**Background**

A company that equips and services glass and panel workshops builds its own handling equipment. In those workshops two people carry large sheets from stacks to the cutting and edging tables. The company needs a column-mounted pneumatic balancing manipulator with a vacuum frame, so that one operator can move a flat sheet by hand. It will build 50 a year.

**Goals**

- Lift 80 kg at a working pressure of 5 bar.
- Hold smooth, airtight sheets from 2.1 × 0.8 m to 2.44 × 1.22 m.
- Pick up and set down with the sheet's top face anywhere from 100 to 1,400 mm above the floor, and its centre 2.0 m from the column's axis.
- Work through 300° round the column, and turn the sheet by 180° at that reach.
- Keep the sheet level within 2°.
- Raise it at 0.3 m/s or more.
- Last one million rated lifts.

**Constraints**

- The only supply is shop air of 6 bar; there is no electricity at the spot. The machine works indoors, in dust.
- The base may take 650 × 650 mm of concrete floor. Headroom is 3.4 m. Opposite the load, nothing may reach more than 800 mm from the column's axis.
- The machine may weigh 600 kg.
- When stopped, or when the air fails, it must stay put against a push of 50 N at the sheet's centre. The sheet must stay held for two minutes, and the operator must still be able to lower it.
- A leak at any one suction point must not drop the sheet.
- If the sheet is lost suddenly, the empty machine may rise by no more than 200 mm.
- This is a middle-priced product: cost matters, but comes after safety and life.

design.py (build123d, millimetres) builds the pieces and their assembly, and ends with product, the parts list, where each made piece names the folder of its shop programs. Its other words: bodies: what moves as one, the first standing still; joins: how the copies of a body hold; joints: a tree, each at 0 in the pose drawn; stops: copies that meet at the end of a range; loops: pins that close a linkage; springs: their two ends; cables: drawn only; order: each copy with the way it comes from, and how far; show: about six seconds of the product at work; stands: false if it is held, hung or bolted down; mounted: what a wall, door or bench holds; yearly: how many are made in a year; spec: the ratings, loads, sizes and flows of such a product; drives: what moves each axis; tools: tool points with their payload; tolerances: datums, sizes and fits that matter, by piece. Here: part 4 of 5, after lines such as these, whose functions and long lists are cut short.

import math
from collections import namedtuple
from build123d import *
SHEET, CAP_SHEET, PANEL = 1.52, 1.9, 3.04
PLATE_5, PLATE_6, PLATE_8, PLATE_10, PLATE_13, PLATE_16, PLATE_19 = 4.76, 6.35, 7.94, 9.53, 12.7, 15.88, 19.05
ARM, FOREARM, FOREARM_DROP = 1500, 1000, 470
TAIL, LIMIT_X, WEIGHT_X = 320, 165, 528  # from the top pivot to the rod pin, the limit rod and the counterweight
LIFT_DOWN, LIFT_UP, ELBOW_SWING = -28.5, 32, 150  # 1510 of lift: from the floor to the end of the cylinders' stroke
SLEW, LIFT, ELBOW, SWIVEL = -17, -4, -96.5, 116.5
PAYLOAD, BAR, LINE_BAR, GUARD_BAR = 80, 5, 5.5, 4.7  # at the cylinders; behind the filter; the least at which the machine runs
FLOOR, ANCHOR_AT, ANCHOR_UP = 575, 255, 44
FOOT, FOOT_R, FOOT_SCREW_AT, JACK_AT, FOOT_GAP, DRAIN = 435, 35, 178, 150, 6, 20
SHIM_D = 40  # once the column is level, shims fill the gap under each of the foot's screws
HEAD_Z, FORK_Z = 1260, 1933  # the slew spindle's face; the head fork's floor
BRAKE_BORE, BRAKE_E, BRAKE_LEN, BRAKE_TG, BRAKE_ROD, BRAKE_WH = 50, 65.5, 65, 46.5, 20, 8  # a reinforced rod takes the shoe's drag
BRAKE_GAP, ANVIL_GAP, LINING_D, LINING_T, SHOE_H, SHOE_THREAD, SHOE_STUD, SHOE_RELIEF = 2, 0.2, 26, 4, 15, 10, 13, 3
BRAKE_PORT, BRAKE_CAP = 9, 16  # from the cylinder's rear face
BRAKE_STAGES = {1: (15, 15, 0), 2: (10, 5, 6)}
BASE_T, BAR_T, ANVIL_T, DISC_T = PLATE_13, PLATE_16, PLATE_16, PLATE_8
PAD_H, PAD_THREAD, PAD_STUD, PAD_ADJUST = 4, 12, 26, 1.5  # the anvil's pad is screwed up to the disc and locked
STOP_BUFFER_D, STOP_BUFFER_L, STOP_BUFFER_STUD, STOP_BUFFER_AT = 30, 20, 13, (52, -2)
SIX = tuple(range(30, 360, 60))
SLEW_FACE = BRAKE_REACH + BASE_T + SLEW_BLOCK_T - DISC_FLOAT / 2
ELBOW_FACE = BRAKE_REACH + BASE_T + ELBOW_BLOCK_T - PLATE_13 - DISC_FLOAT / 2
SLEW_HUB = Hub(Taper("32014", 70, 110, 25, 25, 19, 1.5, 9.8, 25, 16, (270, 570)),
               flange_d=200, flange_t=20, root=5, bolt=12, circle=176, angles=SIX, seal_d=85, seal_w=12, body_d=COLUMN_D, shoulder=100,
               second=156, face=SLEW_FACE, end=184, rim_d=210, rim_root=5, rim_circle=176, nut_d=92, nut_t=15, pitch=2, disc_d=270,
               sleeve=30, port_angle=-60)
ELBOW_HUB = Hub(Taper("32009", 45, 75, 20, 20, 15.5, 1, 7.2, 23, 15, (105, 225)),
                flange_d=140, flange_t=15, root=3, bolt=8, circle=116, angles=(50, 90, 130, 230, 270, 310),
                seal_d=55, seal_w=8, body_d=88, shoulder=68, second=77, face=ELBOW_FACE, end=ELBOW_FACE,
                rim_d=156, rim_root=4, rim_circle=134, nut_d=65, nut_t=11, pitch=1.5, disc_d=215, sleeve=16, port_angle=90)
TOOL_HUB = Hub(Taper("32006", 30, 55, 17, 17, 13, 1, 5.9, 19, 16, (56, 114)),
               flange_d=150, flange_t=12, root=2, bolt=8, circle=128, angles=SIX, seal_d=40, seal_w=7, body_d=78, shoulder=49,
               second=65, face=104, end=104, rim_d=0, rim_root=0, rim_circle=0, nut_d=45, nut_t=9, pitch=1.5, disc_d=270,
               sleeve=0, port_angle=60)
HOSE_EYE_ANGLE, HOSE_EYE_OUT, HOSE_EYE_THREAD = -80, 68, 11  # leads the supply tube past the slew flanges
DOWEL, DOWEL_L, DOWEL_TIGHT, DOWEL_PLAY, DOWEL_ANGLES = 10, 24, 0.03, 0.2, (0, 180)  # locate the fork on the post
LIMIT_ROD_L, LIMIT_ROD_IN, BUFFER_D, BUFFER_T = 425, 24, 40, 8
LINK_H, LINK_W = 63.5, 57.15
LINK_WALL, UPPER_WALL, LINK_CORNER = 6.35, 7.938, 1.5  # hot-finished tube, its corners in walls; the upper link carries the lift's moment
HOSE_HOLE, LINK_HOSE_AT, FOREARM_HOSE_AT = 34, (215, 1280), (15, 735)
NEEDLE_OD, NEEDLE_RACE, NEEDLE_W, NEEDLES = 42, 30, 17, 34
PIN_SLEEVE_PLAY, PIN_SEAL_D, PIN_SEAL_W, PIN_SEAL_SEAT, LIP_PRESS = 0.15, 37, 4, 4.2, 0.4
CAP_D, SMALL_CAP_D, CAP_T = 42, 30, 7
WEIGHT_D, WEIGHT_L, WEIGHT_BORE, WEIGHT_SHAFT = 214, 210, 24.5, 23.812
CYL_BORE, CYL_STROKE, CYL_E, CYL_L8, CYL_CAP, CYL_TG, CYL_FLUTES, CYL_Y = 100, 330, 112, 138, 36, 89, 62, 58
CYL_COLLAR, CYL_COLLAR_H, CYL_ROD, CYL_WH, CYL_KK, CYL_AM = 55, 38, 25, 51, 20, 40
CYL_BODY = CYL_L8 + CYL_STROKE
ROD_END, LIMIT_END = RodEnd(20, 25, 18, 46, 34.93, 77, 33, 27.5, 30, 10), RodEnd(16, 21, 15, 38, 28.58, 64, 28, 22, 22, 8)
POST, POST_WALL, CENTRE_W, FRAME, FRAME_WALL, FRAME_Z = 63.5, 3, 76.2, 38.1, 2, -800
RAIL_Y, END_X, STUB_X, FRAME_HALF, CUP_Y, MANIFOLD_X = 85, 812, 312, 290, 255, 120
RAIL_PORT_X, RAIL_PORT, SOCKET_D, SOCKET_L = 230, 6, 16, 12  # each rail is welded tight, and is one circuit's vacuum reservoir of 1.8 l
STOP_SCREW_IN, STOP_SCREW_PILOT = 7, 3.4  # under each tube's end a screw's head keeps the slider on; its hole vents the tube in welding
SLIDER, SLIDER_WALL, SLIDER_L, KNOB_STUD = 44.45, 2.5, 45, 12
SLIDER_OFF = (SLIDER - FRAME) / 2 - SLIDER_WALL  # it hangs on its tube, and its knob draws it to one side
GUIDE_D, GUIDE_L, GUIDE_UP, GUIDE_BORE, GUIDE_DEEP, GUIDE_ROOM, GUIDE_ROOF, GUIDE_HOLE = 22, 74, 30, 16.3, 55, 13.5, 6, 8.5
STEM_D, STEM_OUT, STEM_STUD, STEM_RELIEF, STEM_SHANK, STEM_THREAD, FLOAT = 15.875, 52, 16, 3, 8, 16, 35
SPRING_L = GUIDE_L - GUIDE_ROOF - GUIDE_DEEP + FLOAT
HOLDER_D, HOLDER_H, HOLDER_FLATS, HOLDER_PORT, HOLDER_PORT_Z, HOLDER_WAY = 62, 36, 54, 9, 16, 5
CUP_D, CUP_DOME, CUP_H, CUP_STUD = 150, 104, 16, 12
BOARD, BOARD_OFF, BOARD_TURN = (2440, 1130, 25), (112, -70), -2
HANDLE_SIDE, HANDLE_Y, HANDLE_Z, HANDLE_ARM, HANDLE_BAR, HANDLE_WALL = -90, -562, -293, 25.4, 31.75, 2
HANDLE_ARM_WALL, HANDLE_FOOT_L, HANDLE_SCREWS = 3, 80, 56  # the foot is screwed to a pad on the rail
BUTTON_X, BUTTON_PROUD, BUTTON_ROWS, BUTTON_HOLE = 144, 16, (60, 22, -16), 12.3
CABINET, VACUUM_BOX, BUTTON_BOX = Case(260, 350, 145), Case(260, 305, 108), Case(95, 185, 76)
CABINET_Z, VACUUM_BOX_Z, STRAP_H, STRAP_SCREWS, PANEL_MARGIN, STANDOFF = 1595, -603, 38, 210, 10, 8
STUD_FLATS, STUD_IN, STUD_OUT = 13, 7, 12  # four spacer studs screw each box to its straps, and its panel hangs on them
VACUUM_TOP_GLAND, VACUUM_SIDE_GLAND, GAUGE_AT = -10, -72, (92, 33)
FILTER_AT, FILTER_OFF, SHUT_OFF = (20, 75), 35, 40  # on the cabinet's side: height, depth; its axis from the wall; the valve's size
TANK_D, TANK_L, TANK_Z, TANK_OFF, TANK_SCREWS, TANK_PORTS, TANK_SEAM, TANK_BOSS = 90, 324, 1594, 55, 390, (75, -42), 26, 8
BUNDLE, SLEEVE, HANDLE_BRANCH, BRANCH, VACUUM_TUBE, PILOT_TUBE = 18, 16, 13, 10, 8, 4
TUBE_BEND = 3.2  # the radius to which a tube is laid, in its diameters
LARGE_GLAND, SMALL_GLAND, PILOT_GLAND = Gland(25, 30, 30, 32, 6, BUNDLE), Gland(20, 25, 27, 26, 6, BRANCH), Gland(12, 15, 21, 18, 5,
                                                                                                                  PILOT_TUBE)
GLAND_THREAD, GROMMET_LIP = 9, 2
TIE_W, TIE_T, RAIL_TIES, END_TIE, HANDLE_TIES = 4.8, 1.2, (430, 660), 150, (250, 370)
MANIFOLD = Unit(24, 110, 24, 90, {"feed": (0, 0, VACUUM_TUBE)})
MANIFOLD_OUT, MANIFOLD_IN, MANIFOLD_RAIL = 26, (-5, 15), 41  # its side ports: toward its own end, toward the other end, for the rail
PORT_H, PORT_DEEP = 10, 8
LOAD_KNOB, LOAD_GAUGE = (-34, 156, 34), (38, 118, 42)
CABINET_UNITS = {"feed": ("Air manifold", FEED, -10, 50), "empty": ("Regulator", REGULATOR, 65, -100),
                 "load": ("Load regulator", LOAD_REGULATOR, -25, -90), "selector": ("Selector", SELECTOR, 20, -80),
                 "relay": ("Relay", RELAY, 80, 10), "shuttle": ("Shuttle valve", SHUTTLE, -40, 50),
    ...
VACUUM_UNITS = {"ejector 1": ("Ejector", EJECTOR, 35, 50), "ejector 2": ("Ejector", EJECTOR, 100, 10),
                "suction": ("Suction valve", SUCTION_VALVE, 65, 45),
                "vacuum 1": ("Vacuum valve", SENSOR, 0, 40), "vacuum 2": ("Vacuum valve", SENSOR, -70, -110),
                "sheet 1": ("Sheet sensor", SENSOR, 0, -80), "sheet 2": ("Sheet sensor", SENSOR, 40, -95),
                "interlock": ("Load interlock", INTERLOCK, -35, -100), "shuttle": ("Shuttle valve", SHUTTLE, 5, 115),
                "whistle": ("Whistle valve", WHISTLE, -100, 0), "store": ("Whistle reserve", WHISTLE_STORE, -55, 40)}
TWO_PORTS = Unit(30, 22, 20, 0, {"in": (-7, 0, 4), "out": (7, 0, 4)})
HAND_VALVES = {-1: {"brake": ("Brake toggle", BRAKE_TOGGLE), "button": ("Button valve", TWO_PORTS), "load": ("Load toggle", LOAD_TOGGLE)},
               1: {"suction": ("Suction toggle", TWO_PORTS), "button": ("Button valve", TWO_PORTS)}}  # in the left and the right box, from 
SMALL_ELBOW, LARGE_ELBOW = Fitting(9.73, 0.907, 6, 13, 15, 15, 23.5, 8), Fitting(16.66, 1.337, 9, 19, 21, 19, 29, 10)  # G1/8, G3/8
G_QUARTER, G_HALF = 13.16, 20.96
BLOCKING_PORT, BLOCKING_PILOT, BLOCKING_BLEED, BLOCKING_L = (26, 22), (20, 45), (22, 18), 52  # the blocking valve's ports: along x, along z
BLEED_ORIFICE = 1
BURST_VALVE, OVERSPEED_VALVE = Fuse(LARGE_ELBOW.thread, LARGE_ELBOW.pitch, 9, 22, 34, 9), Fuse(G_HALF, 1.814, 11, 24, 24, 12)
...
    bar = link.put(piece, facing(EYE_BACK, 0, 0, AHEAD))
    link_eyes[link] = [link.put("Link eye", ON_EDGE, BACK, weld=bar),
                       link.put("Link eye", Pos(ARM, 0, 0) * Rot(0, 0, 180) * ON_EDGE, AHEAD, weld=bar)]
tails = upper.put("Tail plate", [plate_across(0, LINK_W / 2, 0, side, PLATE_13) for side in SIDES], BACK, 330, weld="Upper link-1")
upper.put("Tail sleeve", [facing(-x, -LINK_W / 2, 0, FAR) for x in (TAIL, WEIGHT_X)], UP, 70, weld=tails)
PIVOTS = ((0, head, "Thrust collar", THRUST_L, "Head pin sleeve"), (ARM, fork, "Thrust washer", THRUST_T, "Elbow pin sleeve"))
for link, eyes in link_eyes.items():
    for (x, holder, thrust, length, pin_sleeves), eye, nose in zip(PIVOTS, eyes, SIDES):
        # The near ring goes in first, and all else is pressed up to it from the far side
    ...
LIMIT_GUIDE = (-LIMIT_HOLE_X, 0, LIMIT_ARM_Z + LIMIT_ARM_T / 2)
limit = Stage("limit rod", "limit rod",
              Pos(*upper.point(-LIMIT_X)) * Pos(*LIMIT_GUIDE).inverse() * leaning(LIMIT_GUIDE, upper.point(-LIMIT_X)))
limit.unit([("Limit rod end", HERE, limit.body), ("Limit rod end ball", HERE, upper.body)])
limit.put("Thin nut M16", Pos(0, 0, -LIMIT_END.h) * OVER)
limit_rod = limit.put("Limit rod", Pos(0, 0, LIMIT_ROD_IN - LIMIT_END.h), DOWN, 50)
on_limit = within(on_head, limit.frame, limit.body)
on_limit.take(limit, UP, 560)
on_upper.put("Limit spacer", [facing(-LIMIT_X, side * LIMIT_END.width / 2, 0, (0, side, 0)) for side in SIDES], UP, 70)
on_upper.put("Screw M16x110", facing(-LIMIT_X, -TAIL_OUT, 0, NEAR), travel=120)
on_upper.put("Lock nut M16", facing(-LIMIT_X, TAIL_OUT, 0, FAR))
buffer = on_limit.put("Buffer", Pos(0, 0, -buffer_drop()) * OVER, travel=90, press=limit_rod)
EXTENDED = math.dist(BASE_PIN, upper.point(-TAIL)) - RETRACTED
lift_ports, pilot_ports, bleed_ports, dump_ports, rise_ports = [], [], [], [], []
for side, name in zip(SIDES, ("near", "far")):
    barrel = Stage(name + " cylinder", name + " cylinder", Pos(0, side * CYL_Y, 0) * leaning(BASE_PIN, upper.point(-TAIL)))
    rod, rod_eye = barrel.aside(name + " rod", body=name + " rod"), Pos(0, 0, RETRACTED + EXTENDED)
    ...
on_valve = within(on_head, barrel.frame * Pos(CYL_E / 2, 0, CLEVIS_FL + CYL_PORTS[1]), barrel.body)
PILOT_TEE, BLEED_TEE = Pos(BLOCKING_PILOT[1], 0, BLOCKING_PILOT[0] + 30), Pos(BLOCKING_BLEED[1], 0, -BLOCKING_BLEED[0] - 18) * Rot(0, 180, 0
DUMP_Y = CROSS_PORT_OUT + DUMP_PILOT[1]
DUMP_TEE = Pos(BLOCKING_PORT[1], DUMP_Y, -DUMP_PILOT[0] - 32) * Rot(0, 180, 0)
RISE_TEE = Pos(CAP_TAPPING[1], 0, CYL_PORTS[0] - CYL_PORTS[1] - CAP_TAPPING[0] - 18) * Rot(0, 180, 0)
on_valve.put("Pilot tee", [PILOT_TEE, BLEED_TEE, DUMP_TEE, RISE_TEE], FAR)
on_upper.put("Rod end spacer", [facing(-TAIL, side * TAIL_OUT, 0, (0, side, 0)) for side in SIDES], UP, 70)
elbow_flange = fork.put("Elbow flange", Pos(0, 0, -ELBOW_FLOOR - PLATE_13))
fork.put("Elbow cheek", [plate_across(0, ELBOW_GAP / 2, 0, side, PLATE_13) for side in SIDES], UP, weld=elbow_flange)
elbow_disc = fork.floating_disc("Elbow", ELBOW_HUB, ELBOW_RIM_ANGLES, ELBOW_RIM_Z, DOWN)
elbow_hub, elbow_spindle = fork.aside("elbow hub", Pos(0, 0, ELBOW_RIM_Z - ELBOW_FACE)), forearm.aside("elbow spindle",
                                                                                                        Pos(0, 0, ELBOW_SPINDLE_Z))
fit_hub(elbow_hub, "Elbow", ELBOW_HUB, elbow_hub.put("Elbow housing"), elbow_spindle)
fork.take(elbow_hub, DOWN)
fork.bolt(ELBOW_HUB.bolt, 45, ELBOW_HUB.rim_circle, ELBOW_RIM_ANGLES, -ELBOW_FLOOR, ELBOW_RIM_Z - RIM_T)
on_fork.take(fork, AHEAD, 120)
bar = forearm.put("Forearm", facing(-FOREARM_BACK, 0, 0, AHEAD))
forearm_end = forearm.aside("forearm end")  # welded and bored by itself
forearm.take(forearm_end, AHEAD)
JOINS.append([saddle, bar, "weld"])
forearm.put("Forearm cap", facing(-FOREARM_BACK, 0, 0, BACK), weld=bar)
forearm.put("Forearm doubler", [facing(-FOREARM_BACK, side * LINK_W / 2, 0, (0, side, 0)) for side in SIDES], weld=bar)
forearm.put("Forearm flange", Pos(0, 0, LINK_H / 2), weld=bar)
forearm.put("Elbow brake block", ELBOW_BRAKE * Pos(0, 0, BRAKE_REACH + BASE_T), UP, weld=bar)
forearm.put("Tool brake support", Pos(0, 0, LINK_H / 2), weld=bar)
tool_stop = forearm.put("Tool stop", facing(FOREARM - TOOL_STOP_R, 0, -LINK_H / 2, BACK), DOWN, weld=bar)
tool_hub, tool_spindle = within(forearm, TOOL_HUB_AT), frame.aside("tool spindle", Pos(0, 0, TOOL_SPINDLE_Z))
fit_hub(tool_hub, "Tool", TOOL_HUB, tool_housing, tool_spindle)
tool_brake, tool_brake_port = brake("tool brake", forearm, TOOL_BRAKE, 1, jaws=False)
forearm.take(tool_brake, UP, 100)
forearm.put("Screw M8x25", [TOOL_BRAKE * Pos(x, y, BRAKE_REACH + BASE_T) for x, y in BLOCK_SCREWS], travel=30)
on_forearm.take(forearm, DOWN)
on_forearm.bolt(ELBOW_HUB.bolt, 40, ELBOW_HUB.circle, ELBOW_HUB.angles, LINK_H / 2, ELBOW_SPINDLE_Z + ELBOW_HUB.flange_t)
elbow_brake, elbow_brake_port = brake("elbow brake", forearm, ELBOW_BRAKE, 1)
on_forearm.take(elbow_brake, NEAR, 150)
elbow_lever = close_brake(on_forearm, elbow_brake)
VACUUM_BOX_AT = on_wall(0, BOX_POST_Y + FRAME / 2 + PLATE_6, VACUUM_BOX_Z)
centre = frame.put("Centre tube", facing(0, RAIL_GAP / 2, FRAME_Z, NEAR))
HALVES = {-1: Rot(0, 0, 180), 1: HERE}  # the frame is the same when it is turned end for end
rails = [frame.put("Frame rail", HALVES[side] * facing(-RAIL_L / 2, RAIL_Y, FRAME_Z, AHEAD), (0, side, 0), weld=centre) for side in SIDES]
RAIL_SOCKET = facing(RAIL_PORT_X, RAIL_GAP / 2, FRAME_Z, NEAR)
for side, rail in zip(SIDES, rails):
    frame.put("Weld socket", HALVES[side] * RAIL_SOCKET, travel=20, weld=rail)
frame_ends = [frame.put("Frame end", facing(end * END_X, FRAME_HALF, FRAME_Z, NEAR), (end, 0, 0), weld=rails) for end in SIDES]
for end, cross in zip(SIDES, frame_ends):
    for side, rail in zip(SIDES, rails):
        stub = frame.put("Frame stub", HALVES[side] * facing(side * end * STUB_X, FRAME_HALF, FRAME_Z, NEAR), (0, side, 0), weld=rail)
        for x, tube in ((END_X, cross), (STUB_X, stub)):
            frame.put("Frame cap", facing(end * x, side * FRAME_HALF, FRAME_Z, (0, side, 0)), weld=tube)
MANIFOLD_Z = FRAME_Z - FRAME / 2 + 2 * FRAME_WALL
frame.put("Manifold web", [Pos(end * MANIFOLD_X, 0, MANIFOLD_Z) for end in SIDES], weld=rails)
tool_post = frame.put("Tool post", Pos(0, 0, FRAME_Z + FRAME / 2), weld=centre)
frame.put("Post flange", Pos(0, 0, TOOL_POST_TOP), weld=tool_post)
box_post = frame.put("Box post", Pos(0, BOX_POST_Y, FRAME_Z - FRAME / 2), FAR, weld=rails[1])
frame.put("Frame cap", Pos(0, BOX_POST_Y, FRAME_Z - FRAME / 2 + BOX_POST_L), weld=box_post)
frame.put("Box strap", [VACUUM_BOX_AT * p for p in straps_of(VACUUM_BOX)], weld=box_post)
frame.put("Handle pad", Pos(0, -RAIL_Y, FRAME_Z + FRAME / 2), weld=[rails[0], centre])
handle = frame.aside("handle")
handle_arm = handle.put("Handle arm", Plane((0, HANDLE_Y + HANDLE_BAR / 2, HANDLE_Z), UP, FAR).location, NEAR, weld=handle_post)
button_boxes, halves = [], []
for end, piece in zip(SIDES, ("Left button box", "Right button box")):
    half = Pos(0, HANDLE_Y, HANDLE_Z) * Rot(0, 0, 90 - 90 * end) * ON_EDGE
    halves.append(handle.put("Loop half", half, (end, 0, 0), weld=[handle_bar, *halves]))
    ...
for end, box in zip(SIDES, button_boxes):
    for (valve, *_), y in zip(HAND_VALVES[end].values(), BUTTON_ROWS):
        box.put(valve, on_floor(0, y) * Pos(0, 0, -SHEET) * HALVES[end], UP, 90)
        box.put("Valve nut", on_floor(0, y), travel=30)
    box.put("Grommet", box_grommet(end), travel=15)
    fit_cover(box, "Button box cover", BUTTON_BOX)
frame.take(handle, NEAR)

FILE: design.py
frame.put("Screw M8x16 with thread lock", [Pos(end * HANDLE_SCREWS / 2, -RAIL_Y, HANDLE_FOOT_Z + PLATE_8) for end in SIDES], travel=20)

MANIFOLD_AT, RAIL_ELBOW = Pos(MANIFOLD_X, 0, MANIFOLD_Z + PANEL), RAIL_SOCKET * Pos(0, 0, SOCKET_L) * Rot(0, 0, 180)
for end in SIDES:
    frame.put("Manifold", HALVES[end] * MANIFOLD_AT)
    frame.put("Screw M5x10 with thread lock", [facing(end * MANIFOLD_X, side * MANIFOLD.holes / 2, MANIFOLD_Z, DOWN) for side in SIDES],
              travel=15)
    frame.put("Small air elbow", HALVES[end] * RAIL_ELBOW, travel=15)
vacuum_box, GAUGE = within(frame, VACUUM_BOX_AT), on_end(VACUUM_BOX, GAUGE_AT[0], 1, GAUGE_AT[1]) * Rot(0, 0, 180)
vacuum_box.put("Vacuum box")
fit_glands(vacuum_box, vacuum_glands())
fit_panel(vacuum_box, "Vacuum panel", VACUUM_BOX, VACUUM_UNITS)
SECOND_POINTER = GAUGE * GAUGE_FACE.location * Pos(0, 0, 1.7) * Rot(0, 0, 12) * GAUGE_FACE.location.inverse()
gauge, _, *pointers = vacuum_box.unit([("Gauge", GAUGE), ("Gauge dial", GAUGE), ("Gauge pointer", GAUGE),
                                       ("Second pointer", SECOND_POINTER)], FAR)
JOINS.extend([pointer, gauge, "press"] for pointer in pointers)  # on its arbor
vacuum_box.put("Gauge socket", [inside(place) for place in gauge_ports()], travel=15)
fit_cover(vacuum_box, "Vacuum box cover", VACUUM_BOX)

CUP_X, GUIDE_Z = (SLIDER + GUIDE_D) / 2, GUIDE_UP - GUIDE_L
HOLDER_Z = GUIDE_Z - STEM_OUT - HOLDER_H
cup_ports = {}
for n, (x, side) in enumerate([(x, side) for side in SIDES for x in (-END_X, -STUB_X, STUB_X, END_X)], 1):
    slider = frame.aside(f"cup {n} slider",
                         Pos(x, side * CUP_Y, FRAME_Z) * Rot(0, 0, 0 if x > 0 else 180) * Pos(-SLIDER_OFF, 0, -SLIDER_OFF))
    guide = slider.put("Stem guide", Pos(CUP_X, 0, GUIDE_Z))
    sleeve = slider.put("Slider", facing(0, SLIDER_L / 2, 0, NEAR), BACK, weld=guide)
    slider.put("Weld nut M6", facing(-SLIDER / 2, 0, 0, BACK), weld=sleeve)
    spring = slider.put("Stem spring", Pos(CUP_X, 0, GUIDE_UP - GUIDE_ROOF - SPRING_L), DOWN, 80)
    cup = slider.aside(f"cup {n}", Pos(CUP_X, 0, HOLDER_Z), f"cup {n}")
    # stem and cup are screwed in with anaerobic sealant, which also locks them
    cup.put("Cup holder", Rot(0, 0, 180))
    stem = cup.put("Cup stem", Pos(0, 0, HOLDER_H), travel=20)
    cup.put("Suction cup", way=DOWN, travel=20)
    fitting = facing(-HOLDER_FLATS / 2, 0, HOLDER_PORT_Z, BACK) * Rot(0, 0, -90)
    cup.put("Small air elbow", fitting, travel=15)
    cup_ports[x, side] = cup.mouth(fitting, (SMALL_ELBOW.reach - 8, 0, SMALL_ELBOW.height), BACK)
    slider.take(cup, DOWN, 100)
    nut = slider.put("Lock nut M8", Pos(CUP_X, 0, GUIDE_UP), travel=20, body=cup.body)
    frame.take(slider, (0, side, 0), 70)
    within(frame, frame.frame.inverse() * slider.frame).put("Star knob", facing(SLIDER_OFF - FRAME / 2 - KNOB_STUD, 0, 0, BACK), travel=20)
    frame.put("Stop screw", facing(x, side * (FRAME_HALF - STOP_SCREW_IN), FRAME_Z - FRAME / 2, DOWN), travel=15)
    joint(cup.name, "slide", frame.body, cup, UP, (0, FLOAT), at=(0, 0, HOLDER_H + STEM_OUT), holds_by="load")
    stop(cup.name, 0, nut, guide)
    stop(cup.name, FLOAT, stem, guide)
    SPRINGS.append({"copy": spring, "from": [cup.body, cup.point(z=HOLDER_H + STEM_SHOULDER)],
                    "to": [frame.body, cup.point(z=HOLDER_H + STEM_SHOULDER + SPRING_L)]})
tool_disc = on_frame.put("Tool disc", Pos(0, 0, TOOL_SPINDLE_Z - DISC_T), DOWN)
on_frame.take(frame, DOWN)
on_frame.ring("Lock nut M8", TOOL_HUB.circle, SIX, TOOL_POST_TOP, DOWN, 16)

# ---- Counterweight, cabinet and tank
on_upper.put("Weight shaft", Pos(-WEIGHT_X, 0, 0) * ON_EDGE, NEAR, WEIGHT_L + 2 * TAIL_OUT + 10)
for piece, y, travel in (("Counterweight", 0, WEIGHT_L + 10), ("Pin cap", WEIGHT_L, 15),
                         ("Countersunk screw M8x20 with thread lock", WEIGHT_L + CAP_T, 25)):
    on_upper.put(piece, [facing(-WEIGHT_X, side * (TAIL_OUT + y), 0, (0, side, 0)) for side in SIDES], travel=travel)

cabinet, FILTER = head.aside("cabinet", CABINET_AT), Pos(-CABINET.w / 2 - FILTER_OFF, COLUMN_R + PLATE_6 + FILTER_AT[1],
                                                         CABINET_Z + FILTER_AT[0])
filter_elbows = [FILTER * facing(0, y, 0, (0, side, 0)) * Rot(0, 0, 90 * side) for side, y in zip(SIDES, (-26, 26 + SHUT_OFF))]
cabinet.put("Cabinet")
fit_glands(cabinet, cabinet_glands())
service_unit = head.aside("service unit")
# The knob is part of the bought regulator, and turns in it
JOINS.append([*service_unit.unit([("Filter regulator", FILTER), ("Filter regulator knob", FILTER)]), "press"])
service_unit.put("Shut-off valve", FILTER * facing(0, 26, 0, FAR), travel=15)
service_unit.put("Pressure gauge", FILTER * facing(-22, 0, 0, BACK), travel=15)
service_unit.put("Large air elbow", filter_elbows, travel=15)
cabinet.take(service_unit, AHEAD)
cabinet.put("Screw M5x10 with thread lock", [inside(p) for p in filter_screws()], travel=15)
on_head.take(cabinet, FAR)
fit_panel(within(on_head, CABINET_AT), "Cabinet panel", CABINET, CABINET_UNITS)
within(on_head, CABINET_AT).put("Pressure gauge", Pos(*CABINET_UNITS["load"][2:], PANEL_TOP) * Pos(0, *LOAD_GAUGE[:2]), travel=15)
fit_cover(within(on_head, CABINET_AT), "Cabinet cover", CABINET)

TANK = Pos(0, -COLUMN_R - TANK_OFF, TANK_Z)
tank_elbows = [TANK * facing(0, -TANK_D / 2 - 5, z, NEAR) * Rot(0, 0, turn) for z, turn in zip(TANK_PORTS, (-130, -90))]
CHECK_VALVE = Pos(0, -COLUMN_R - TANK_OFF - TANK_D / 2 - 5 - LARGE_ELBOW.height, TANK_Z + TANK_PORTS[1] - 100)
on_head.put("Air tank", TANK, NEAR)
on_head.put("Screw M8x16 with thread lock", [facing(0, -COLUMN_R - 6, TANK_Z + side * TANK_SCREWS / 2, NEAR) for side in SIDES], travel=20)
on_head.put("Large air elbow", tank_elbows, travel=15)
on_head.put("Drain cock", TANK * Pos(0, 0, -TANK_L / 2 - TANK_BOSS) * OVER * Rot(0, 0, 90), travel=15)
on_head.put("Check valve", CHECK_VALVE, NEAR)
HOSE_EYE = slew_spindle.frame * hose_eye_seat()
on_head.put("Hose eye", HOSE_EYE, travel=20)

# ---- Grommets in the tubes, and the ties that hold the hoses
within(on_head, lower.frame, lower.body).put("Tube grommet", [facing(x, 0, -LINK_H / 2, DOWN) for x in LINK_HOSE_AT], travel=15)
on_forearm.put("Tube grommet", [facing(FOREARM_HOSE_AT[0], 0, -LINK_H / 2, DOWN), facing(FOREARM_HOSE_AT[1], -LINK_W / 2, 0, NEAR)],
               travel=15)
for y in HANDLE_TIES:
    on_frame.tie("Handle tie", facing(0, -y, HANDLE_Z, NEAR), handle_arm)
for end, cross in zip(SIDES, frame_ends):
    for side, rail in zip(SIDES, rails):
        for x in RAIL_TIES:
            on_frame.tie("Frame tie", Plane((end * x, side * RAIL_Y, FRAME_Z), UP, (side, 0, 0)).location, rail)
        on_frame.tie("Frame tie", Plane((end * END_X, side * END_TIE, FRAME_Z), UP, (0, -end, 0)).location, cross)

LIPS_Z = FRAME_Z - SLIDER_OFF + HOLDER_Z - CUP_H
on_frame.put("Board", Pos(*BOARD_OFF, LIPS_Z) * Rot(0, 0, BOARD_TURN), DOWN)

# ---- The four axes. Only the lift is powered. The swivels go by hand; their brakes hold them when the machine is stopped or the air fails
SLEW_SPAN = (-180 - SLEW + stop_angle(SLEW_HUB), 180 - SLEW - stop_angle(SLEW_HUB))
ELBOW_SPAN = (-ELBOW_SWING - ELBOW, ELBOW_SWING - ELBOW)
SWIVEL_SPAN = (-180 - HANDLE_SIDE - SWIVEL + tool_stop_angle(), 180 - HANDLE_SIDE - SWIVEL - tool_stop_angle())
cylinder_joints, JOINTS[:] = JOINTS[:], []
joint("slew", "hinge", plant.body, head, UP, SLEW_SPAN, at=(0, 0, HEAD_Z - SLEW_FACE / 2), holds_by="hand")
joint("lift", "hinge", head.body, upper, NEAR, (LIFT_DOWN - LIFT, LIFT_UP - LIFT))
joint("lower pivot", "hinge", head.body, lower, NEAR)
joint("level", "hinge", upper.body, fork, NEAR)
joint("limit pivot", "hinge", upper.body, limit, NEAR)
# Folded right back, the frame and its sheet pass the column only when they are turned along the forearm
joint("elbow", "hinge", fork.body, forearm, UP, ELBOW_SPAN, at=(0, 0, ELBOW_SPINDLE_Z + ELBOW_FACE / 2),
      holds_by="hand", after={"swivel": -SWIVEL})
joint("swivel", "hinge", forearm.body, frame, UP, SWIVEL_SPAN, holds_by="hand")
JOINTS += cylinder_joints
LOOPS += [{"between": [lower.body, fork.body], "at": lower.point(ARM), "axis": list(FAR)},
          {"between": [limit.body, head.body], "type": "slot", "at": numbers(LIMIT_GUIDE), "axis": list(FAR), "along": limit.way(UP)}]
for name, span, between in (("slew", SLEW_SPAN, (slew_lever, slew_disc)), ("elbow", ELBOW_SPAN, (elbow_lever, elbow_disc)),
                            ("swivel", SWIVEL_SPAN, (tool_disc, tool_stop))):
    for end in span:
        stop(name, end, *between)
stop("lift", LIFT_DOWN - LIFT, buffer, limit_arm)  # upward the pistons run into their end cushions
LIFT_TORQUE = 2 * BAR / 10 * math.pi * (CYL_BORE ** 2 - CYL_ROD ** 2) / 4 * TAIL / 1000
DRIVES.insert(0, {"joint": "lift", "by": lift_unit, "rated": round(LIFT_TORQUE), "peak": round(LIFT_TORQUE), "speed": 15, "brake": True})


# ======== Hoses. Each is a list of points, with the direction in which it passes them.

HOSES = []
BLACK, BLUE, WHITE = "black rubber", "#1565c0 plastic", "#e8e8e0 plastic"
SLANT = 62  # the bundle passes a tube's wall at this angle
GLAND_IN = GLAND_THREAD + 3


def hose(d, finish, *points):
    HOSES.append({"d": d, "finish": finish, "through": list(points)})


def reverse(via):
    return [via[0], via[1], [-v for v in via[2]]]


def plugged(port, depth=10):
    """The tube runs straight into this port."""
    return [[port[0], numbers(Vector(port[1]) - Vector(port[2]) * depth), port[2]], port]


def laid(stage, d, *points):
    """A tube of d through these points, straight between them and bent round each."""
    points = [Vector(point) for point in points]
    ways = [(b - a).normalized() for a, b in zip(points, points[1:])]
    vias = [stage.via(points[0], ways[0])]
    for corner, before, after in zip(points[1:], ways, ways[1:]):
        turn, radius = math.radians(before.get_angle(after)), TUBE_BEND * d
        if turn > 0.05:
            inward, steps = (after - before * after.dot(before)).normalized(), math.ceil(turn)
            centre = corner - before * radius * math.tan(turn / 2) + inward * radius
            for angle in (turn * k / steps for k in range(steps + 1)):
                vias.append(stage.via(centre + (before * math.sin(angle) - inward * math.cos(angle)) * radius,
                                      before * math.cos(angle) + inward * math.sin(angle)))
    return [*vias, stage.via(points[-1], ways[-1])]


def outside(stage, gland):
    return stage.mouth(gland, (0, 0, LARGE_GLAND.height + 2), UP)


def out_of(stage, gland):
    return [stage.mouth(gland, (0, 0, -GLAND_IN), UP), outside(stage, gland)]


def backward(vias):
    return [reverse(via) for via in vias[::-1]]


def elbow_mouth(place):
    return head.mouth(place, (LARGE_ELBOW.reach - 10, 0, LARGE_ELBOW.height), AHEAD)


def riser(units, name, mouth, top, floor=PANEL_TOP):
    """A port's tube size, the point in the port, and the point above it at the height top."""
    _, unit, x, y = units[name]
    dx, dy, d = unit.ports[mouth]
    return d, (x + dx, y + dy, floor + unit.d + PORT_H - PORT_DEEP), (x + dx, y + dy, top)


def bridge(stage, units, start, end, top, floor=PANEL_TOP):
    """A tube from one port up to the height top, and over to another."""
    d, *up = riser(units, *start, top, floor)
    hose(d, BLUE, *laid(stage, d, *up, *riser(units, *end, top, floor)[:0:-1]))


def lead(stage, units, start, top, gland, reach, across=(0, 0), floor=PANEL_TOP, inside_by=GLAND_IN):
    """From a port up toward the height top, and on to a gland, which it meets straight for reach, across off its axis."""
    d, *up = riser(units, *start, top, floor)
    return laid(stage, d, *up, *[(gland * Pos(0, 0, -inside_by - back)).position + Vector(across[0], 0, across[1]) for back in (reach, 0)])


def cores(stage, units, gland, leads, **where):
    """The tubes that come out of a sleeve at a gland, each as (unit, port, top, reach, across)."""
    for name, mouth, top, reach, across in leads:
        hose(units[name][1].ports[mouth][2], BLUE, *lead(stage, units, (name, mouth), top, gland, reach, across, **where))


def to_both_valves(vias, tee, ports, apart=2 * CYL_Y):
    """A thin line along vias and through its tee to the near cylinder's valve, and the tee's branch to the far one."""
    run = [on_valve.mouth(tee, (0, y, 0), NEAR) for y in (TEE_ARM * PILOT_TUBE, -TEE_ARM * PILOT_TUBE, CYL_Y / 2 - apart)]
    hose(PILOT_TUBE, WHITE, *vias, *run, *plugged(ports[0]))
    hose(PILOT_TUBE, WHITE, on_valve.mouth(tee, (0, 0, -PILOT_TUBE / 2), DOWN), ports[1])


def bare(mouth, length=14):
    """A tube's end, from inside its fitting to just outside."""
    return [mouth, [mouth[0], numbers(Vector(mouth[1]) + Vector(mouth[2]) * length), mouth[2]]]


def sleeved(start, vias, end):
    """A tube in a sleeve. start and end are its bare ends, each from its port to the sleeve."""
    hose(BRANCH, BLUE, *start)
    hose(SLEEVE, BLACK, start[-1], *vias, reverse(end[-1]))
    hose(BRANCH, BLUE, *end)


def along_tube(stage, start, end, wall, out):
    """In through the hole at start in a tube's underside, and out through the hole at end, wall away from its centre line toward out."""
    (along, across), run = polar(TUBE_BEND * BUNDLE * 0.8, SLANT), math.tan(math.radians(90 - SLANT))
    first, last = Vector(start + (LINK_H - LINK_WALL) / 2 * run, 0, 0), Vector(end - wall * run, 0, 0)
    return laid(stage, BUNDLE, first - Vector(along, 0, across), first, last, last + Vector(along, 0, 0) + Vector(out) * across)


# ---- Supply: shop air, check valve, tank, filter, shut-off valve, cabinet
glands = cabinet_glands()
hose(10, BLUE, elbow_mouth(tank_elbows[1]), *[head.mouth(CHECK_VALVE, (0, 0, z), DOWN) for z in (30, -30)],
     head.via(tuple((HOSE_EYE * Pos(0, 0, HOSE_EYE_OUT)).position), DOWN),
     head.via((45, -175, 1000), DOWN), head.via((40, -140, 808), (0, 0.25, -1)))
sleeved(bare(elbow_mouth(tank_elbows[0])), [head.via((-105, -170, 1530), (-0.6, 0.3, -0.75)), head.via((-140, -40, 1467), (-0.2, 1, 0))],
        bare(elbow_mouth(filter_elbows[0])))

sleeved([*lead(cabinet, CABINET_UNITS, ("feed", "in"), 85, glands["supply"], 128), outside(cabinet, glands["supply"])],
        [head.via((-104, 204, 1323), (-1, 0.45, 0)), head.via((-163, 232, 1388), UP)], bare(elbow_mouth(filter_elbows[1])))

# ---- In the cabinet
for start, end, top in ((("feed", "empty"), ("empty", "in"), 94), (("empty", "out"), ("selector", "empty"), 92),
                        (("feed", "load"), ("load", "in"), 110), (("load", "out"), ("selector", "load"), 86),
                        (("feed", "relay"), ("relay", "in"), 116), (("selector", "out"), ("relay", "pilot"), 112),
                        (("support", "hanging"), ("trip", "hanging"), 65), (("trip", "hanging on"), ("shuttle", "or"), 79),
                        (("rise", "out on"), ("trip", "lost"), 65), (("shuttle", "out"), ("selector", "set"), 70),
                        (("selector", "reset on"), ("lowering", "pilot"), 72), (("lowering", "in on"), ("support", "sense"), 66),
                        (("feed", "reserve"), ("reserve", "in"), 105), (("reserve", "brakes"), ("brakes", "in"), 117),
                        (("feed", "guard"), ("guard", "sense"), 73), (("reserve", "guard"), ("guard", "in"), 99),
                        (("guard", "out"), ("fault", "or"), 125), (("trip", "out"), ("fault", "either"), 79),
                        (("fault", "out"), ("latch", "either"), 80), (("run", "tripped"), ("latch", "or"), 69),
                        (("latch", "out"), ("run", "pilot"), 66), (("run", "run"), ("brakes", "pilot"), 71),
                        (("brakes", "pilot on"), ("support", "in"), 74)):
    bridge(cabinet, CABINET_UNITS, start, end, top)
cores(cabinet, CABINET_UNITS, glands["arm"],
      [("feed", "arm", 73, 36, (-4.5, 0)), ("brakes", "out on", 81, 27, (2.5, 0)), ("reserve", "signal", 106, 7, (5.5, 4)),
       ("run", "in", 61, 16, (1.8, -6)), ("shuttle", "either", 73, 23, (-2.5, -5.8)), ("selector", "reset", 74, 116, (-2.5, 5.8)),
       ("support", "supported", 63, 14, (5.5, -4)), ("rise", "in", 104, 105, (1.8, 6))])
hose(8, BLACK, *lead(cabinet, CABINET_UNITS, ("brakes", "out"), 84, glands["brake"], 134), outside(cabinet, glands["brake"]),
     head.via((-85, 165, 1290), (0.2, -0.3, -1)), head.via((-50, 100, 1225), (0.1, -1, -0.2)), *plugged(slew_brake_port))

# ---- To the lift cylinders: the working air, the pilot that holds their blocking valves open, and the bleed line that passes them by
sleeved([*lead(cabinet, CABINET_UNITS, ("relay", "out"), 127, glands["lift"], 14), outside(cabinet, glands["lift"])],
        [head.via((-135, 205, 1895), (-0.75, 0.3, 0.65)), head.via((-210, 185, 1935), (-0.55, -0.85, 0))], bare(reverse(lift_ports[1][0])))
hose(BRANCH, BLUE, lift_ports[1][1], lift_ports[0][0])
to_both_valves([*lead(cabinet, CABINET_UNITS, ("support", "in on"), 81, glands["pilot"], 8), outside(cabinet, glands["pilot"]),
                head.via((-115, 150, 1880), (-1, -0.25, 0.25))], PILOT_TEE, pilot_ports)
to_both_valves([*lead(cabinet, CABINET_UNITS, ("lowering", "in"), 67, glands["bleed"], 29), outside(cabinet, glands["bleed"]),
                head.via((-100, 145, 1850), (-1, -0.25, 0.2)), head.via((-190, 115, 1825), (-1, -0.5, -0.7))], BLEED_TEE, bleed_ports)

# ---- Lost sheet: the line by which the cap ends report a rise, and the pilot that opens the dump valves
to_both_valves([*lead(cabinet, CABINET_UNITS, ("rise", "sense"), 106, glands["rise"], 147), outside(cabinet, glands["rise"]),
                head.via((-65, 135, 1335), (-1, -0.3, -0.1)), head.via((-175, 125, 1345), (-1, -0.2, 0.3))], RISE_TEE, rise_ports)
to_both_valves([*lead(cabinet, CABINET_UNITS, ("rise", "out"), 96, glands["dump"], 68), outside(cabinet, glands["dump"]),
                head.via((-30, 212, 1835), (-1, 0.4, 0)), head.via((-165, 215, 1800), (-1, -0.35, -0.25))], DUMP_TEE, dump_ports,
               2 * (CYL_Y + DUMP_Y))

# ---- The bundle: cabinet, lower link, elbow loop, forearm, handle
# The elbow brake's tube leaves it at the bottom of the loop, so that the forearm's tail swings over it
elbow_tee, tool_tee = fork.via((-135, 10, -600), (1, 0.1, -0.2)), forearm.via((870, -100, -120), (0.9, -0.1, -1))
handle_tee = frame.via((0, HANDLE_Y + 175, HANDLE_Z + (HANDLE_ARM + BUNDLE) / 2), NEAR)
in_forearm = along_tube(forearm, *FOREARM_HOSE_AT, (LINK_W - LINK_WALL) / 2, NEAR)
hose(BUNDLE, BLACK, *out_of(cabinet, glands["arm"]), head.via((170, 200, 1895), (1, 0.1, 0.1)),
     head.via((295, 85, 1780), (-0.2, -1, -0.3)), head.via((185, -35, 1860), (-0.4, 0.1, 1)),
     *along_tube(lower, *LINK_HOSE_AT, (LINK_H - LINK_WALL) / 2, DOWN), fork.via((-205, 0, -300), (-0.1, 0, -1)),
     fork.via((-225, 10, -480), (0.4, 0, -1)), elbow_tee, forearm.via((-10, -15, -100), (0.1, 0.7, 1)), *in_forearm,
     forearm.via((795, -95, -40), (0.7, -0.3, -1)), tool_tee,
     frame.via((-50, 90, -290), (-0.2, 0.1, -1)), frame.via((-145, -10, -445), (-0.4, -1, 0.2)), frame.via((-130, -110, -305), (0.8, -0.2, 1)),
     frame.via((0, -HANDLE_TIES[0] + 15, HANDLE_Z + (HANDLE_ARM + BUNDLE) / 2), NEAR), handle_tee)
hose(8, BLACK, [*elbow_tee[:2], fork.way(NEAR)], forearm.via((100, -180, -50), (-0.1, -0.2, 1)), forearm.via((30, -85, 60), (-0.1, 1, 1)),
     *plugged(elbow_brake_port))
hose(8, BLACK, in_forearm[-1], forearm.via((820, -120, 25), (1, -0.2, 0.3)), *plugged(tool_brake_port))
hose(BUNDLE, BLACK, tool_tee, frame.via((10, 65, -195), (1, -0.5, -0.3)), frame.via((160, 125, -275), (0.1, 1, -0.6)),
     frame.via((80, 215, -330), (-1, 0.1, -0.3)), *backward(out_of(vacuum_box, vacuum_glands()["arm"])))

# ---- In the button boxes: what goes into each one's branch of the bundle, and what stays inside
BRANCH_CORES = {-1: [("brake", "in", 34, 4, (-4.2, 0)), ("brake", "out", 32, 14, (4.2, 0)), ("button", "in", 34, 4, (-2.1, -3.6)),
                     ("button", "out", 28, 50, (2.1, 3.6)), ("load", "load", 34, 4, (2.1, -3.6)), ("load", "lower", 36, 77, (-2.1, 3.6))],
                1: [("suction", "in", 34, 10, (-4.2, 0)), ("suction", "out", 34, 2, (4.2, 0)), ("button", "in", 35, 2, (0, -4.2)),
                    ("button", "out", 30, 46, (0, 4.2))]}
for end, box in zip(SIDES, button_boxes):
    hose(HANDLE_BRANCH, BLACK, handle_tee, frame.via((end * 8, HANDLE_Y + 112, HANDLE_Z + 75), (end * 0.2, -0.2, 1)),
         frame.via((end * 95, HANDLE_Y + 47, HANDLE_Z + 163), (end * 0.8, -1, -0.4)),
         *[box.mouth(box_grommet(end), (0, 0, z), DOWN) for z in (4, -4)])
    sideways = Plane((0, 0, SHEET), UP, (end, 0, 0)).location  # with the valves' ports upward
    valves = {name: (piece, unit, unit.w / 2, -end * y) for (name, (piece, unit)), y in zip(HAND_VALVES[end].items(), BUTTON_ROWS)}
    cores(box.aside("", sideways), valves, sideways.inverse() * box_grommet(end), BRANCH_CORES[end], floor=-TWO_PORTS.d / 2, inside_by=4)
    if end < 0:
        bridge(box.aside("", sideways), valves, ("brake", "in on"), ("load", "in"), 43, -TWO_PORTS.d / 2)

# ---- In the vacuum box
CORE_RING = bolt_circle(12.4, range(0, 360, 40))  # in its gland nine thin tubes lie round the supply
for start, end, top in ((("suction", "out"), ("ejector 1", "in"), 91), (("suction", "out on"), ("ejector 2", "in"), 91),
                        (("ejector 1", "release on"), ("ejector 2", "release"), 80), (("ejector 2", "release on"), ("suction", "reset"), 81),
                        (("ejector 1", "sense"), ("vacuum 1", "sense"), 77), (("ejector 2", "sense"), ("vacuum 2", "sense"), 97),
                        (("vacuum 1", "out"), ("vacuum 2", "in"), 79), (("vacuum 2", "out"), ("interlock", "vacuum"), 66),
                        (("interlock", "vacuum on"), ("whistle", "vacuum"), 86),
                        (("ejector 1", "sheet"), ("sheet 1", "sense"), 82), (("ejector 2", "sheet"), ("sheet 2", "sense"), 80),
                        (("sheet 1", "out"), ("sheet 2", "in"), 73), (("sheet 2", "out"), ("whistle", "no sheet"), 87),
                        (("whistle", "no sheet on"), ("shuttle", "or"), 81),
                        (("suction", "in on"), ("store", "in"), 98), (("store", "out"), ("whistle", "in"), 99)):
    bridge(vacuum_box, VACUUM_UNITS, start, end, top)
cores(vacuum_box, VACUUM_UNITS, vacuum_glands()["arm"],
      [("suction", "in", 95, 67, (0, 0)), ("suction", "set", 71, 34, CORE_RING[2]), ("ejector 1", "release", 89, 21, CORE_RING[1]),
       ("vacuum 1", "in", 69, 77, CORE_RING[4]), ("sheet 1", "in", 79, 92, CORE_RING[7]), ("whistle", "no sheet on 2", 110, 73, CORE_RING[3]),
       ("interlock", "load", 77, 194, CORE_RING[5]), ("interlock", "out", 77, 202, CORE_RING[6]),
       ("shuttle", "either", 63, 17, CORE_RING[0]), ("shuttle", "out", 56, 7, CORE_RING[8])])
for place, ejector, top, reach in zip(gauge_ports(), ("ejector 1", "ejector 2"), (86, 113), (22, 6)):
    cores(vacuum_box, VACUUM_UNITS, place, [(ejector, "gauge", top, reach, (0, 0))], inside_by=15.5)

# ---- Vacuum: each ejector draws on one manifold, one rail and four cups. The circuits cross, so that each has an outer and an inner cup
# at both ends, on opposite sides, and holds the sheet level by itself.
PORT_X, BESIDE, UNDER = MANIFOLD.w / 2 + PORT_H - PORT_DEEP, (FRAME + VACUUM_TUBE) / 2, -FRAME / 2 - VACUUM_TUBE
for end, ejector, top, reach in zip(SIDES, ("ejector 1", "ejector 2"), (111, 101), (30, 106)):
    gland, half = vacuum_glands()[end], frame.aside("", Pos(0, 0, FRAME_Z) * HALVES[end])
    _, in_port, over_port = riser({end: ("Manifold", MANIFOLD, end * MANIFOLD_X, 0)}, end, "feed", FRAME_Z + 55, MANIFOLD_Z + PANEL)
    mouth, turn = [(VACUUM_BOX_AT * gland * Pos(0, 0, z)).position for z in (SMALL_GLAND.height, SMALL_GLAND.height + 40)]
    hose(VACUUM_TUBE, WHITE, *lead(vacuum_box, VACUUM_UNITS, (ejector, "cups"), top, gland, reach),
         *laid(frame, VACUUM_TUBE, mouth, turn, (turn.X, 120, FRAME_Z + 55), over_port, in_port))
    hose(VACUUM_TUBE, WHITE, half.via((MANIFOLD_X + PORT_X, MANIFOLD_RAIL, 0), AHEAD),
         frame.mouth(HALVES[end] * RAIL_ELBOW, (SMALL_ELBOW.reach - 8, 0, SMALL_ELBOW.height), BACK))
    for side in SIDES:
        # One tube comes from this end's manifold, and one from the other's, under the centre tube
        lane = abs(MANIFOLD_IN[end * side < 0])
        own = [(MANIFOLD_X + PORT_X, MANIFOLD_OUT, 0)]
        other = [(PORT_X - MANIFOLD_X, lane, 0), (35 - MANIFOLD_X, lane, 0), (-CENTRE_W / 2 - 10, lane, UNDER)]
        if side > 0:
            to_end = [*own, (STUB_X - 40, MANIFOLD_OUT, 0)]
            to_stub = [*other, (STUB_X - 12, lane, UNDER)]
        else:
            to_end = [*other, (MANIFOLD_X + 50, lane, UNDER), (MANIFOLD_X + 120, lane, 0), (STUB_X - 20, lane, 0)]
            to_stub = [*own, (MANIFOLD_X + 40, MANIFOLD_OUT, 0), (MANIFOLD_X + 100, MANIFOLD_OUT, UNDER), (STUB_X - 12, MANIFOLD_OUT, UNDER)]
        to_stub += [(STUB_X - 12, CUP_Y - 120, UNDER)]
        to_end += [(RAIL_TIES[0] - 40, RAIL_Y - BESIDE, 0), (RAIL_TIES[1] + 15, RAIL_Y - BESIDE, 0), (END_X - 95, RAIL_Y - BESIDE - 4, UNDER),
                   (END_X - BESIDE - 4, RAIL_Y - BESIDE - 4, UNDER), (END_X - BESIDE - 4, END_TIE - 48, UNDER), (END_X - BESIDE, END_TIE - 18, 0),
                   (END_X - BESIDE, END_TIE + 15, 0)]
        for x, route, last, way in ((STUB_X, to_stub, (STUB_X - 10, CUP_Y - 45, UNDER - 8), (0, 1, -0.35)),
                                    (END_X, to_end, (END_X - 24, CUP_Y - 30, UNDER - 8), (0.1, 0.7, -0.7))):
            hose(VACUUM_TUBE, WHITE, *laid(frame, VACUUM_TUBE, *[(end * p[0], side * p[1], FRAME_Z + p[2]) for p in route]),
                 frame.via((end * last[0], side * last[1], FRAME_Z + last[2]), (end * way[0], side * way[1], way[2])), cup_ports[end * x, side])


# ======== What the pieces are

YELLOW, ZINC = "#f2c200 paint", "zinc steel"
STEEL, MILD, C45, ALLOY = "structural steel S355", "mild steel S235", "steel C45", "alloy steel 42CrMo4"  # 42CrMo4 is bought quenched and tempered


def made(names, material, finish, **more):
    return {name: {"folder": name.lower().replace(" ", "_"), "material": material, "finish": finish, **more} for name in names.split(", ")}


def bought(name, material, finish, grams, *threads, **more):
    return {"bought": name, "material": material, "finish": finish, "grams": grams,
            **({"threads": list(threads)} if threads else {}), **more}


def thread(male, d, pitch, place, length):
    """From the origin of place, down its z axis."""
    return {"male": male, "d": d, "pitch": pitch, "from": numbers(place.position), "to": numbers((place * Pos(0, 0, -length)).position)}


def fuse_entry(name, f, grams):
    return bought(name, "brass", "nickel", grams, thread(True, f.thread, f.pitch, HERE, f.length),
                  thread(False, f.thread, f.pitch, Pos(0, 0, f.height), f.length + 1))


def unit_entry(name, unit, grams, finish="aluminium", *threads):
    return bought(name, "aluminium", finish, grams, *threads,
                  *[thread(False, 5, 0.8, facing(0, side * unit.holes / 2, 0, DOWN), 10) for side in SIDES])


def hub_entries(name, hub, steel, seal_grams, nut_grams):
    b = hub.bearing
    return {**made(f"{name} spindle", steel, "steel",
                   threads=[thread(True, b.bore, hub.pitch, Pos(0, 0, spindle_end(hub)), spindle_end(hub) - nut_seat(hub) - 2)]),
            **{f"Bearing {b.name} {part}": bought(f"taper roller bearing {b.name}", "steel", "steel", grams)
               for part, grams in zip(("cup", "cone"), b.grams)},
            f"{name} seal": bought(f"shaft seal {hub.seal_d} x {b.od} x {hub.seal_w}", "rubber NBR", "black rubber", seal_grams),
            f"{name} spindle nut": bought(f"self-locking shaft nut KMK {b.bore // 5}, M{b.bore} x {hub.pitch}", "steel", "steel",
                                          nut_grams, thread(False, b.bore, hub.pitch, OVER, hub.nut_t))}


def brake_entries(name, kind, stages, grams):
    sold_as = f"{kind}, {BRAKE_BORE} x {BRAKE_STAGES[stages][1]}, reinforced rod, single acting with return spring, 10 bar"
    return {f"{name} cylinder": bought(sold_as, "aluminium", "aluminium", grams[0],
                                       *[thread(False, 8, 1.25, facing(x, y, 0, DOWN), 15) for x, y in corners(BRAKE_TG, BRAKE_TG)],
                                       thread(False, SMALL_ELBOW.thread, SMALL_ELBOW.pitch, facing(0, -BRAKE_E / 2, BRAKE_PORT, NEAR), 8)),
            f"{name} piston": bought(sold_as, "steel", "chrome", grams[1],
                                     thread(False, SHOE_THREAD, 1.5, Pos(0, 0, BRAKE_LEN + BRAKE_WH), 16))}


def gland_entries(size, g, grams):
    return {f"{size} gland": bought(f"cable gland M{g.thread} x 1.5", "PA6", "black plastic", grams,
                                    thread(True, g.thread, 1.5, HERE, GLAND_THREAD)),
            f"{size} gland nut": bought(f"lock nut M{g.thread} x 1.5, nylon", "PA6", "black plastic", 2.5,
                                        thread(False, g.thread, 1.5, OVER, g.nut_t))}


CYLINDER = f"air cylinder ISO 15552, {CYL_BORE} x {CYL_STROKE}, low friction, with end cushions, 10 bar"
FILTER_UNIT = f"filter regulator G3/8, 5 micron, 0.5 to 8 bar, set to {LINE_BAR}"
VACUUM_GAUGE, NEEDLE_BEARING = "duplex vacuum gauge 63, -1 to 0 bar, two G1/8", "full-complement needle bearing NAV4905, 25 x 42 x 17, greased"
PIECES = {
    **made("Floor plate", STEEL, YELLOW,
           threads=[thread(False, 16, 2, Pos(x, y, PLATE_19), PLATE_19) for x, y in square_of_eight(FOOT_SCREW_AT)]),
    **made("Foot plate", STEEL, YELLOW,
           threads=[thread(False, 12, 1.75, Pos(x, y, PLATE_19), PLATE_19) for x, y in corners(2 * JACK_AT, 2 * JACK_AT)]),
    **made("Column, Column flange, Gusset, Pipe flange, Slew housing", STEEL, YELLOW),
    **made("Head plate, Head post, Beam, Cross web, Cylinder lug, Slew brake block, Box strap", STEEL, YELLOW),
    **made("Fork flange, Head cheek, Fork web, Fork bridge", STEEL, YELLOW),
    **made("Limit pad, Limit back, Limit arm, Limit rib, Brake base, Brake bar", STEEL, YELLOW),
    **made("Upper link, Lower link, Link eye, Tail plate, Tail sleeve, Elbow flange, Elbow cheek, Elbow housing", STEEL, YELLOW),
    **made("Forearm, Forearm saddle, Forearm doubler, Forearm flange", STEEL, YELLOW),
    **made("Elbow brake block, Tool brake support, Tool stop, Tool housing", STEEL, YELLOW),
    **made("Tool cap, Forearm cap, Frame cap, Loop half, Box lug", MILD, YELLOW),
    **made("Post flange, Tool post, Centre tube, Frame rail, Frame end, Frame stub, Manifold web, Box post", STEEL, YELLOW),
    **made("Handle pad, Handle foot, Handle post, Handle arm, Handle bar", STEEL, YELLOW),
    **made("Cabinet, Cabinet cover, Vacuum box, Vacuum box cover, Left button box, Right button box, Button box cover",
           "steel DC01", YELLOW),
    **made("Slew disc, Elbow disc, Tool disc, Slew sleeve, Elbow sleeve, Stop lever, Slider", STEEL, ZINC),
    **made("Brake shoe, Cabinet panel, Vacuum panel", MILD, ZINC),
    **made("Brake anvil", STEEL, ZINC, threads=[thread(False, PAD_THREAD, 1.75, OVER, ANVIL_T)]),
    **made("Adjusting pad", MILD, ZINC, threads=[thread(True, PAD_THREAD, 1.75, Pos(0, 0, PAD_H + PAD_STUD), PAD_STUD - SHOE_RELIEF)]),
    **made("Pin cap, Small cap, Bearing spacer, Outer spacer, Rod end spacer, Limit spacer, Weight shaft, Stem guide", MILD, ZINC),
    **made("Head pin, Stop pin", ALLOY, "steel"),
    **made("Elbow pin, Tail pin, Base pin, Head pin sleeve, Elbow pin sleeve", C45, "steel"),
    **made("Thrust collar, Thrust washer", "phosphor bronze", "bronze"),
    **made("Counterweight", MILD, "#b9bcbe paint"),
    **made("Stem spring", "spring steel", "steel"),
    **made("Cup stem", MILD, ZINC,
           threads=[thread(True, 12, 1.75, Pos(0, 0, -STEM_RELIEF), STEM_STUD - STEM_RELIEF),
                    thread(True, STEM_SHANK, 1.25, Pos(0, 0, STEM_TOP), STEM_THREAD)]),
    **made("Cup holder", "aluminium 6061-T6", "aluminium", threads=[thread(False, 12, 1.75, OVER, HOLDER_H)]),

    **{f"Bolt {size}": {"bought": f"ISO4017 {size}"} for size in ("M12x45", "M12x50", "M8x40", "M8x45")},
    **{f"Screw {size}": {"bought": f"ISO4762 {size}"} for size in ("M4x16", "M8x25", "M8x30", "M10x20", "M10x25", "M16x110")},
    **{f"Screw {size} with thread lock": {"bought": f"ISO4762 {size}"} for size in ("M5x10", "M8x16")},
    **{f"Lock nut M{d}": {"bought": f"ISO7040 M{d}"} for d in (6, 8, 12, 16)},
    "Screw M16x45": {"bought": "ISO4762 M16x45", "finish": "blackened steel"},
    "Levelling screw": {"bought": "ISO4017 M12x45", "finish": "blackened steel"},
    "Nut M16": {"bought": "ISO4032 M16"},
    **{f"Thin nut M{d}": {"bought": f"ISO4035 M{d}"} for d in (12, 16)},
    "Thin nut M20": {"bought": "ISO4035 M20x1.5"},
    "Washer M16": {"bought": "ISO7089 M16"},
    "Countersunk screw M8x20 with thread lock": {"bought": "ISO10642 M8x20", "finish": ZINC},
    "Countersunk screw M8x25": {"bought": "ISO10642 M8x25"},
    **{name: {"bought": "TAPPING 4.2x9.5"} for name in ("Cover screw", "Stop screw")},
    "Port plug": {"bought": "ISO4026 M6x8"},
    "Dowel": {"bought": f"ISO2338 {DOWEL}x{DOWEL_L}"},
    "Stop buffer": bought(f"polyurethane buffer {STOP_BUFFER_D} x {STOP_BUFFER_L}, stud M8, 95 Shore A", "TPU", "black rubber", 28,
                          thread(True, 8, 1.25, HERE, STOP_BUFFER_STUD)),
    "Weld socket": bought(f"weld socket G1/8, {SOCKET_D} x {SOCKET_L}", "steel", YELLOW, 12,
                          thread(False, SMALL_ELBOW.thread, SMALL_ELBOW.pitch, OVER, SOCKET_L)),
    "Foot shim": bought(f"shim pack 17 x {SHIM_D} x {FOOT_GAP}, in leaves of 0.1 to 2", "steel", ZINC, 48),
    "Weld nut M6": bought("hexagon weld nut DIN 929 M6", "steel", ZINC, 3, thread(False, 6, 1, OVER, WELD_NUT[1])),
    "Limit rod": {"bought": f"ROD M{LIMIT_END.d}x{LIMIT_ROD_L}"},
    "Anchor stud": bought("chemical anchor stud M16", "steel", ZINC, 70, thread(True, 16, 2, Pos(0, 0, ANCHOR_UP), ANCHOR_UP)),
    "Large washer M16": bought("large washer ISO 7093, 16", "steel", ZINC, 41),
    "Buffer": bought(f"polyurethane buffer ring {LIMIT_END.d} x {BUFFER_D} x {BUFFER_T}, 92 Shore A", "TPU", "black rubber", 11),
    "Panel stud with thread lock": bought(f"hexagon spacer stud M6, male at both ends, {STUD_FLATS} x {STANDOFF}", "steel", ZINC, 13,
                                          thread(True, 6, 1, HERE, STUD_IN), thread(True, 6, 1, Pos(0, 0, STANDOFF + STUD_OUT), STUD_OUT)),
    "Star knob": bought(f"star knob 32, M6 x {KNOB_STUD}", "PA6", "black plastic", 14, thread(True, 6, 1, HERE, KNOB_STUD)),
    "Grease nipple": bought("grease nipple DIN 71412 A, M6 x 1", "steel", ZINC, 3, thread(True, 6, 1, HERE, 5.5)),

    **hub_entries("Slew", SLEW_HUB, ALLOY, 65, 310), **hub_entries("Elbow", ELBOW_HUB, ALLOY, 24, 125),
    **hub_entries("Tool", TOOL_HUB, C45, 12, 45),
    "Grease cap": bought(f"pressed steel hub cap {SLEW_HUB.bearing.od}", "steel", ZINC, 170),
    "Pin seal": bought(f"sealing ring G {NEEDLE_RACE} x {PIN_SEAL_D} x {PIN_SEAL_W}", "rubber NBR", "black rubber", 2),
    "Needle bearing": bought(NEEDLE_BEARING, "steel", "steel", 70),
    "Needle inner ring": bought(NEEDLE_BEARING, "steel", "steel", 29),
    "Rod end": bought("rod end ISO 12240-4, 20, M20 x 1.5", "steel", ZINC, 300,
                      thread(False, ROD_END.d, 1.5, Pos(0, 0, -ROD_END.h) * OVER, ROD_END.thread)),
    "Rod end ball": bought("rod end ISO 12240-4, 20, M20 x 1.5", "steel", "chrome", 90),
    "Limit rod end": bought("rod end ISO 12240-4, 16, M16", "steel", ZINC, 160,
                            thread(False, LIMIT_END.d, 2, Pos(0, 0, -LIMIT_END.h) * OVER, LIMIT_END.thread)),
    "Limit rod end ball": bought("rod end ISO 12240-4, 16, M16", "steel", "chrome", 50),

    "Cylinder barrel": bought(CYLINDER, "aluminium", "aluminium", 5600,
                              *[thread(False, 10, 1.5, facing(x, y, 0, DOWN), 16) for x, y in corners(CYL_TG, CYL_TG)],
                              *[thread(False, G_HALF, 1.814, facing(CYL_E / 2, 0, z, AHEAD), 14) for z in CYL_PORTS]),
    "Cylinder rod": bought(CYLINDER, "steel", "chrome", 2600, thread(True, CYL_KK, 1.5, Pos(0, 0, CYL_BODY + CYL_WH + CYL_AM), CYL_AM)),
    "Rear eye": bought(f"rear eye ISO 15552 MP4 for bore {CYL_BORE}", "cast iron", "black paint", 1700),
    "Blocking valve": bought(f"pilot-operated blocking valve G1/2 to G3/8, pilot 4, with manual bleed, a {BLEED_ORIFICE} mm tapping "
                             "and a G1/2 cross port on the cylinder's side", "brass", "nickel", 260, thread(True, G_HALF, 1.814, HERE, 11),
                             *[thread(False, G_HALF, 1.814, end, G_HALF_L + 1) for end in cross_ports()],
                             thread(False, BURST_VALVE.thread, BURST_VALVE.pitch, facing(BLOCKING_PORT[0], 0, BLOCKING_PORT[1], AHEAD), 10)),
    "Burst valve": fuse_entry("hose-burst valve G3/8, shuts at 250 Nl/min out of the cylinder, reopens through its bypass", BURST_VALVE, 75),
    "Overspeed valve": fuse_entry("excess-flow valve G1/2, set to shut at 60 Nl/min out of the cylinder, with a bypass, a fixed throttle of "
                                  f"{CAP_THROTTLE[0]} mm and a tapping for tube {PILOT_TUBE} on the cylinder's side", OVERSPEED_VALVE, 70),
    "Valve plug": bought("blanking plug G1/2 with sealing ring", "brass", "nickel", 35, thread(True, G_HALF, 1.814, HERE, G_HALF_L)),

    "Dump valve": bought("air-piloted poppet valve 2/2 G1/2, normally shut, 2300 Nl/min, pilot 4, with a relief valve of 2.1 bar in its exhaust",
                         "aluminium", "aluminium", 160, thread(True, G_HALF, 1.814, HERE, G_HALF_L)),
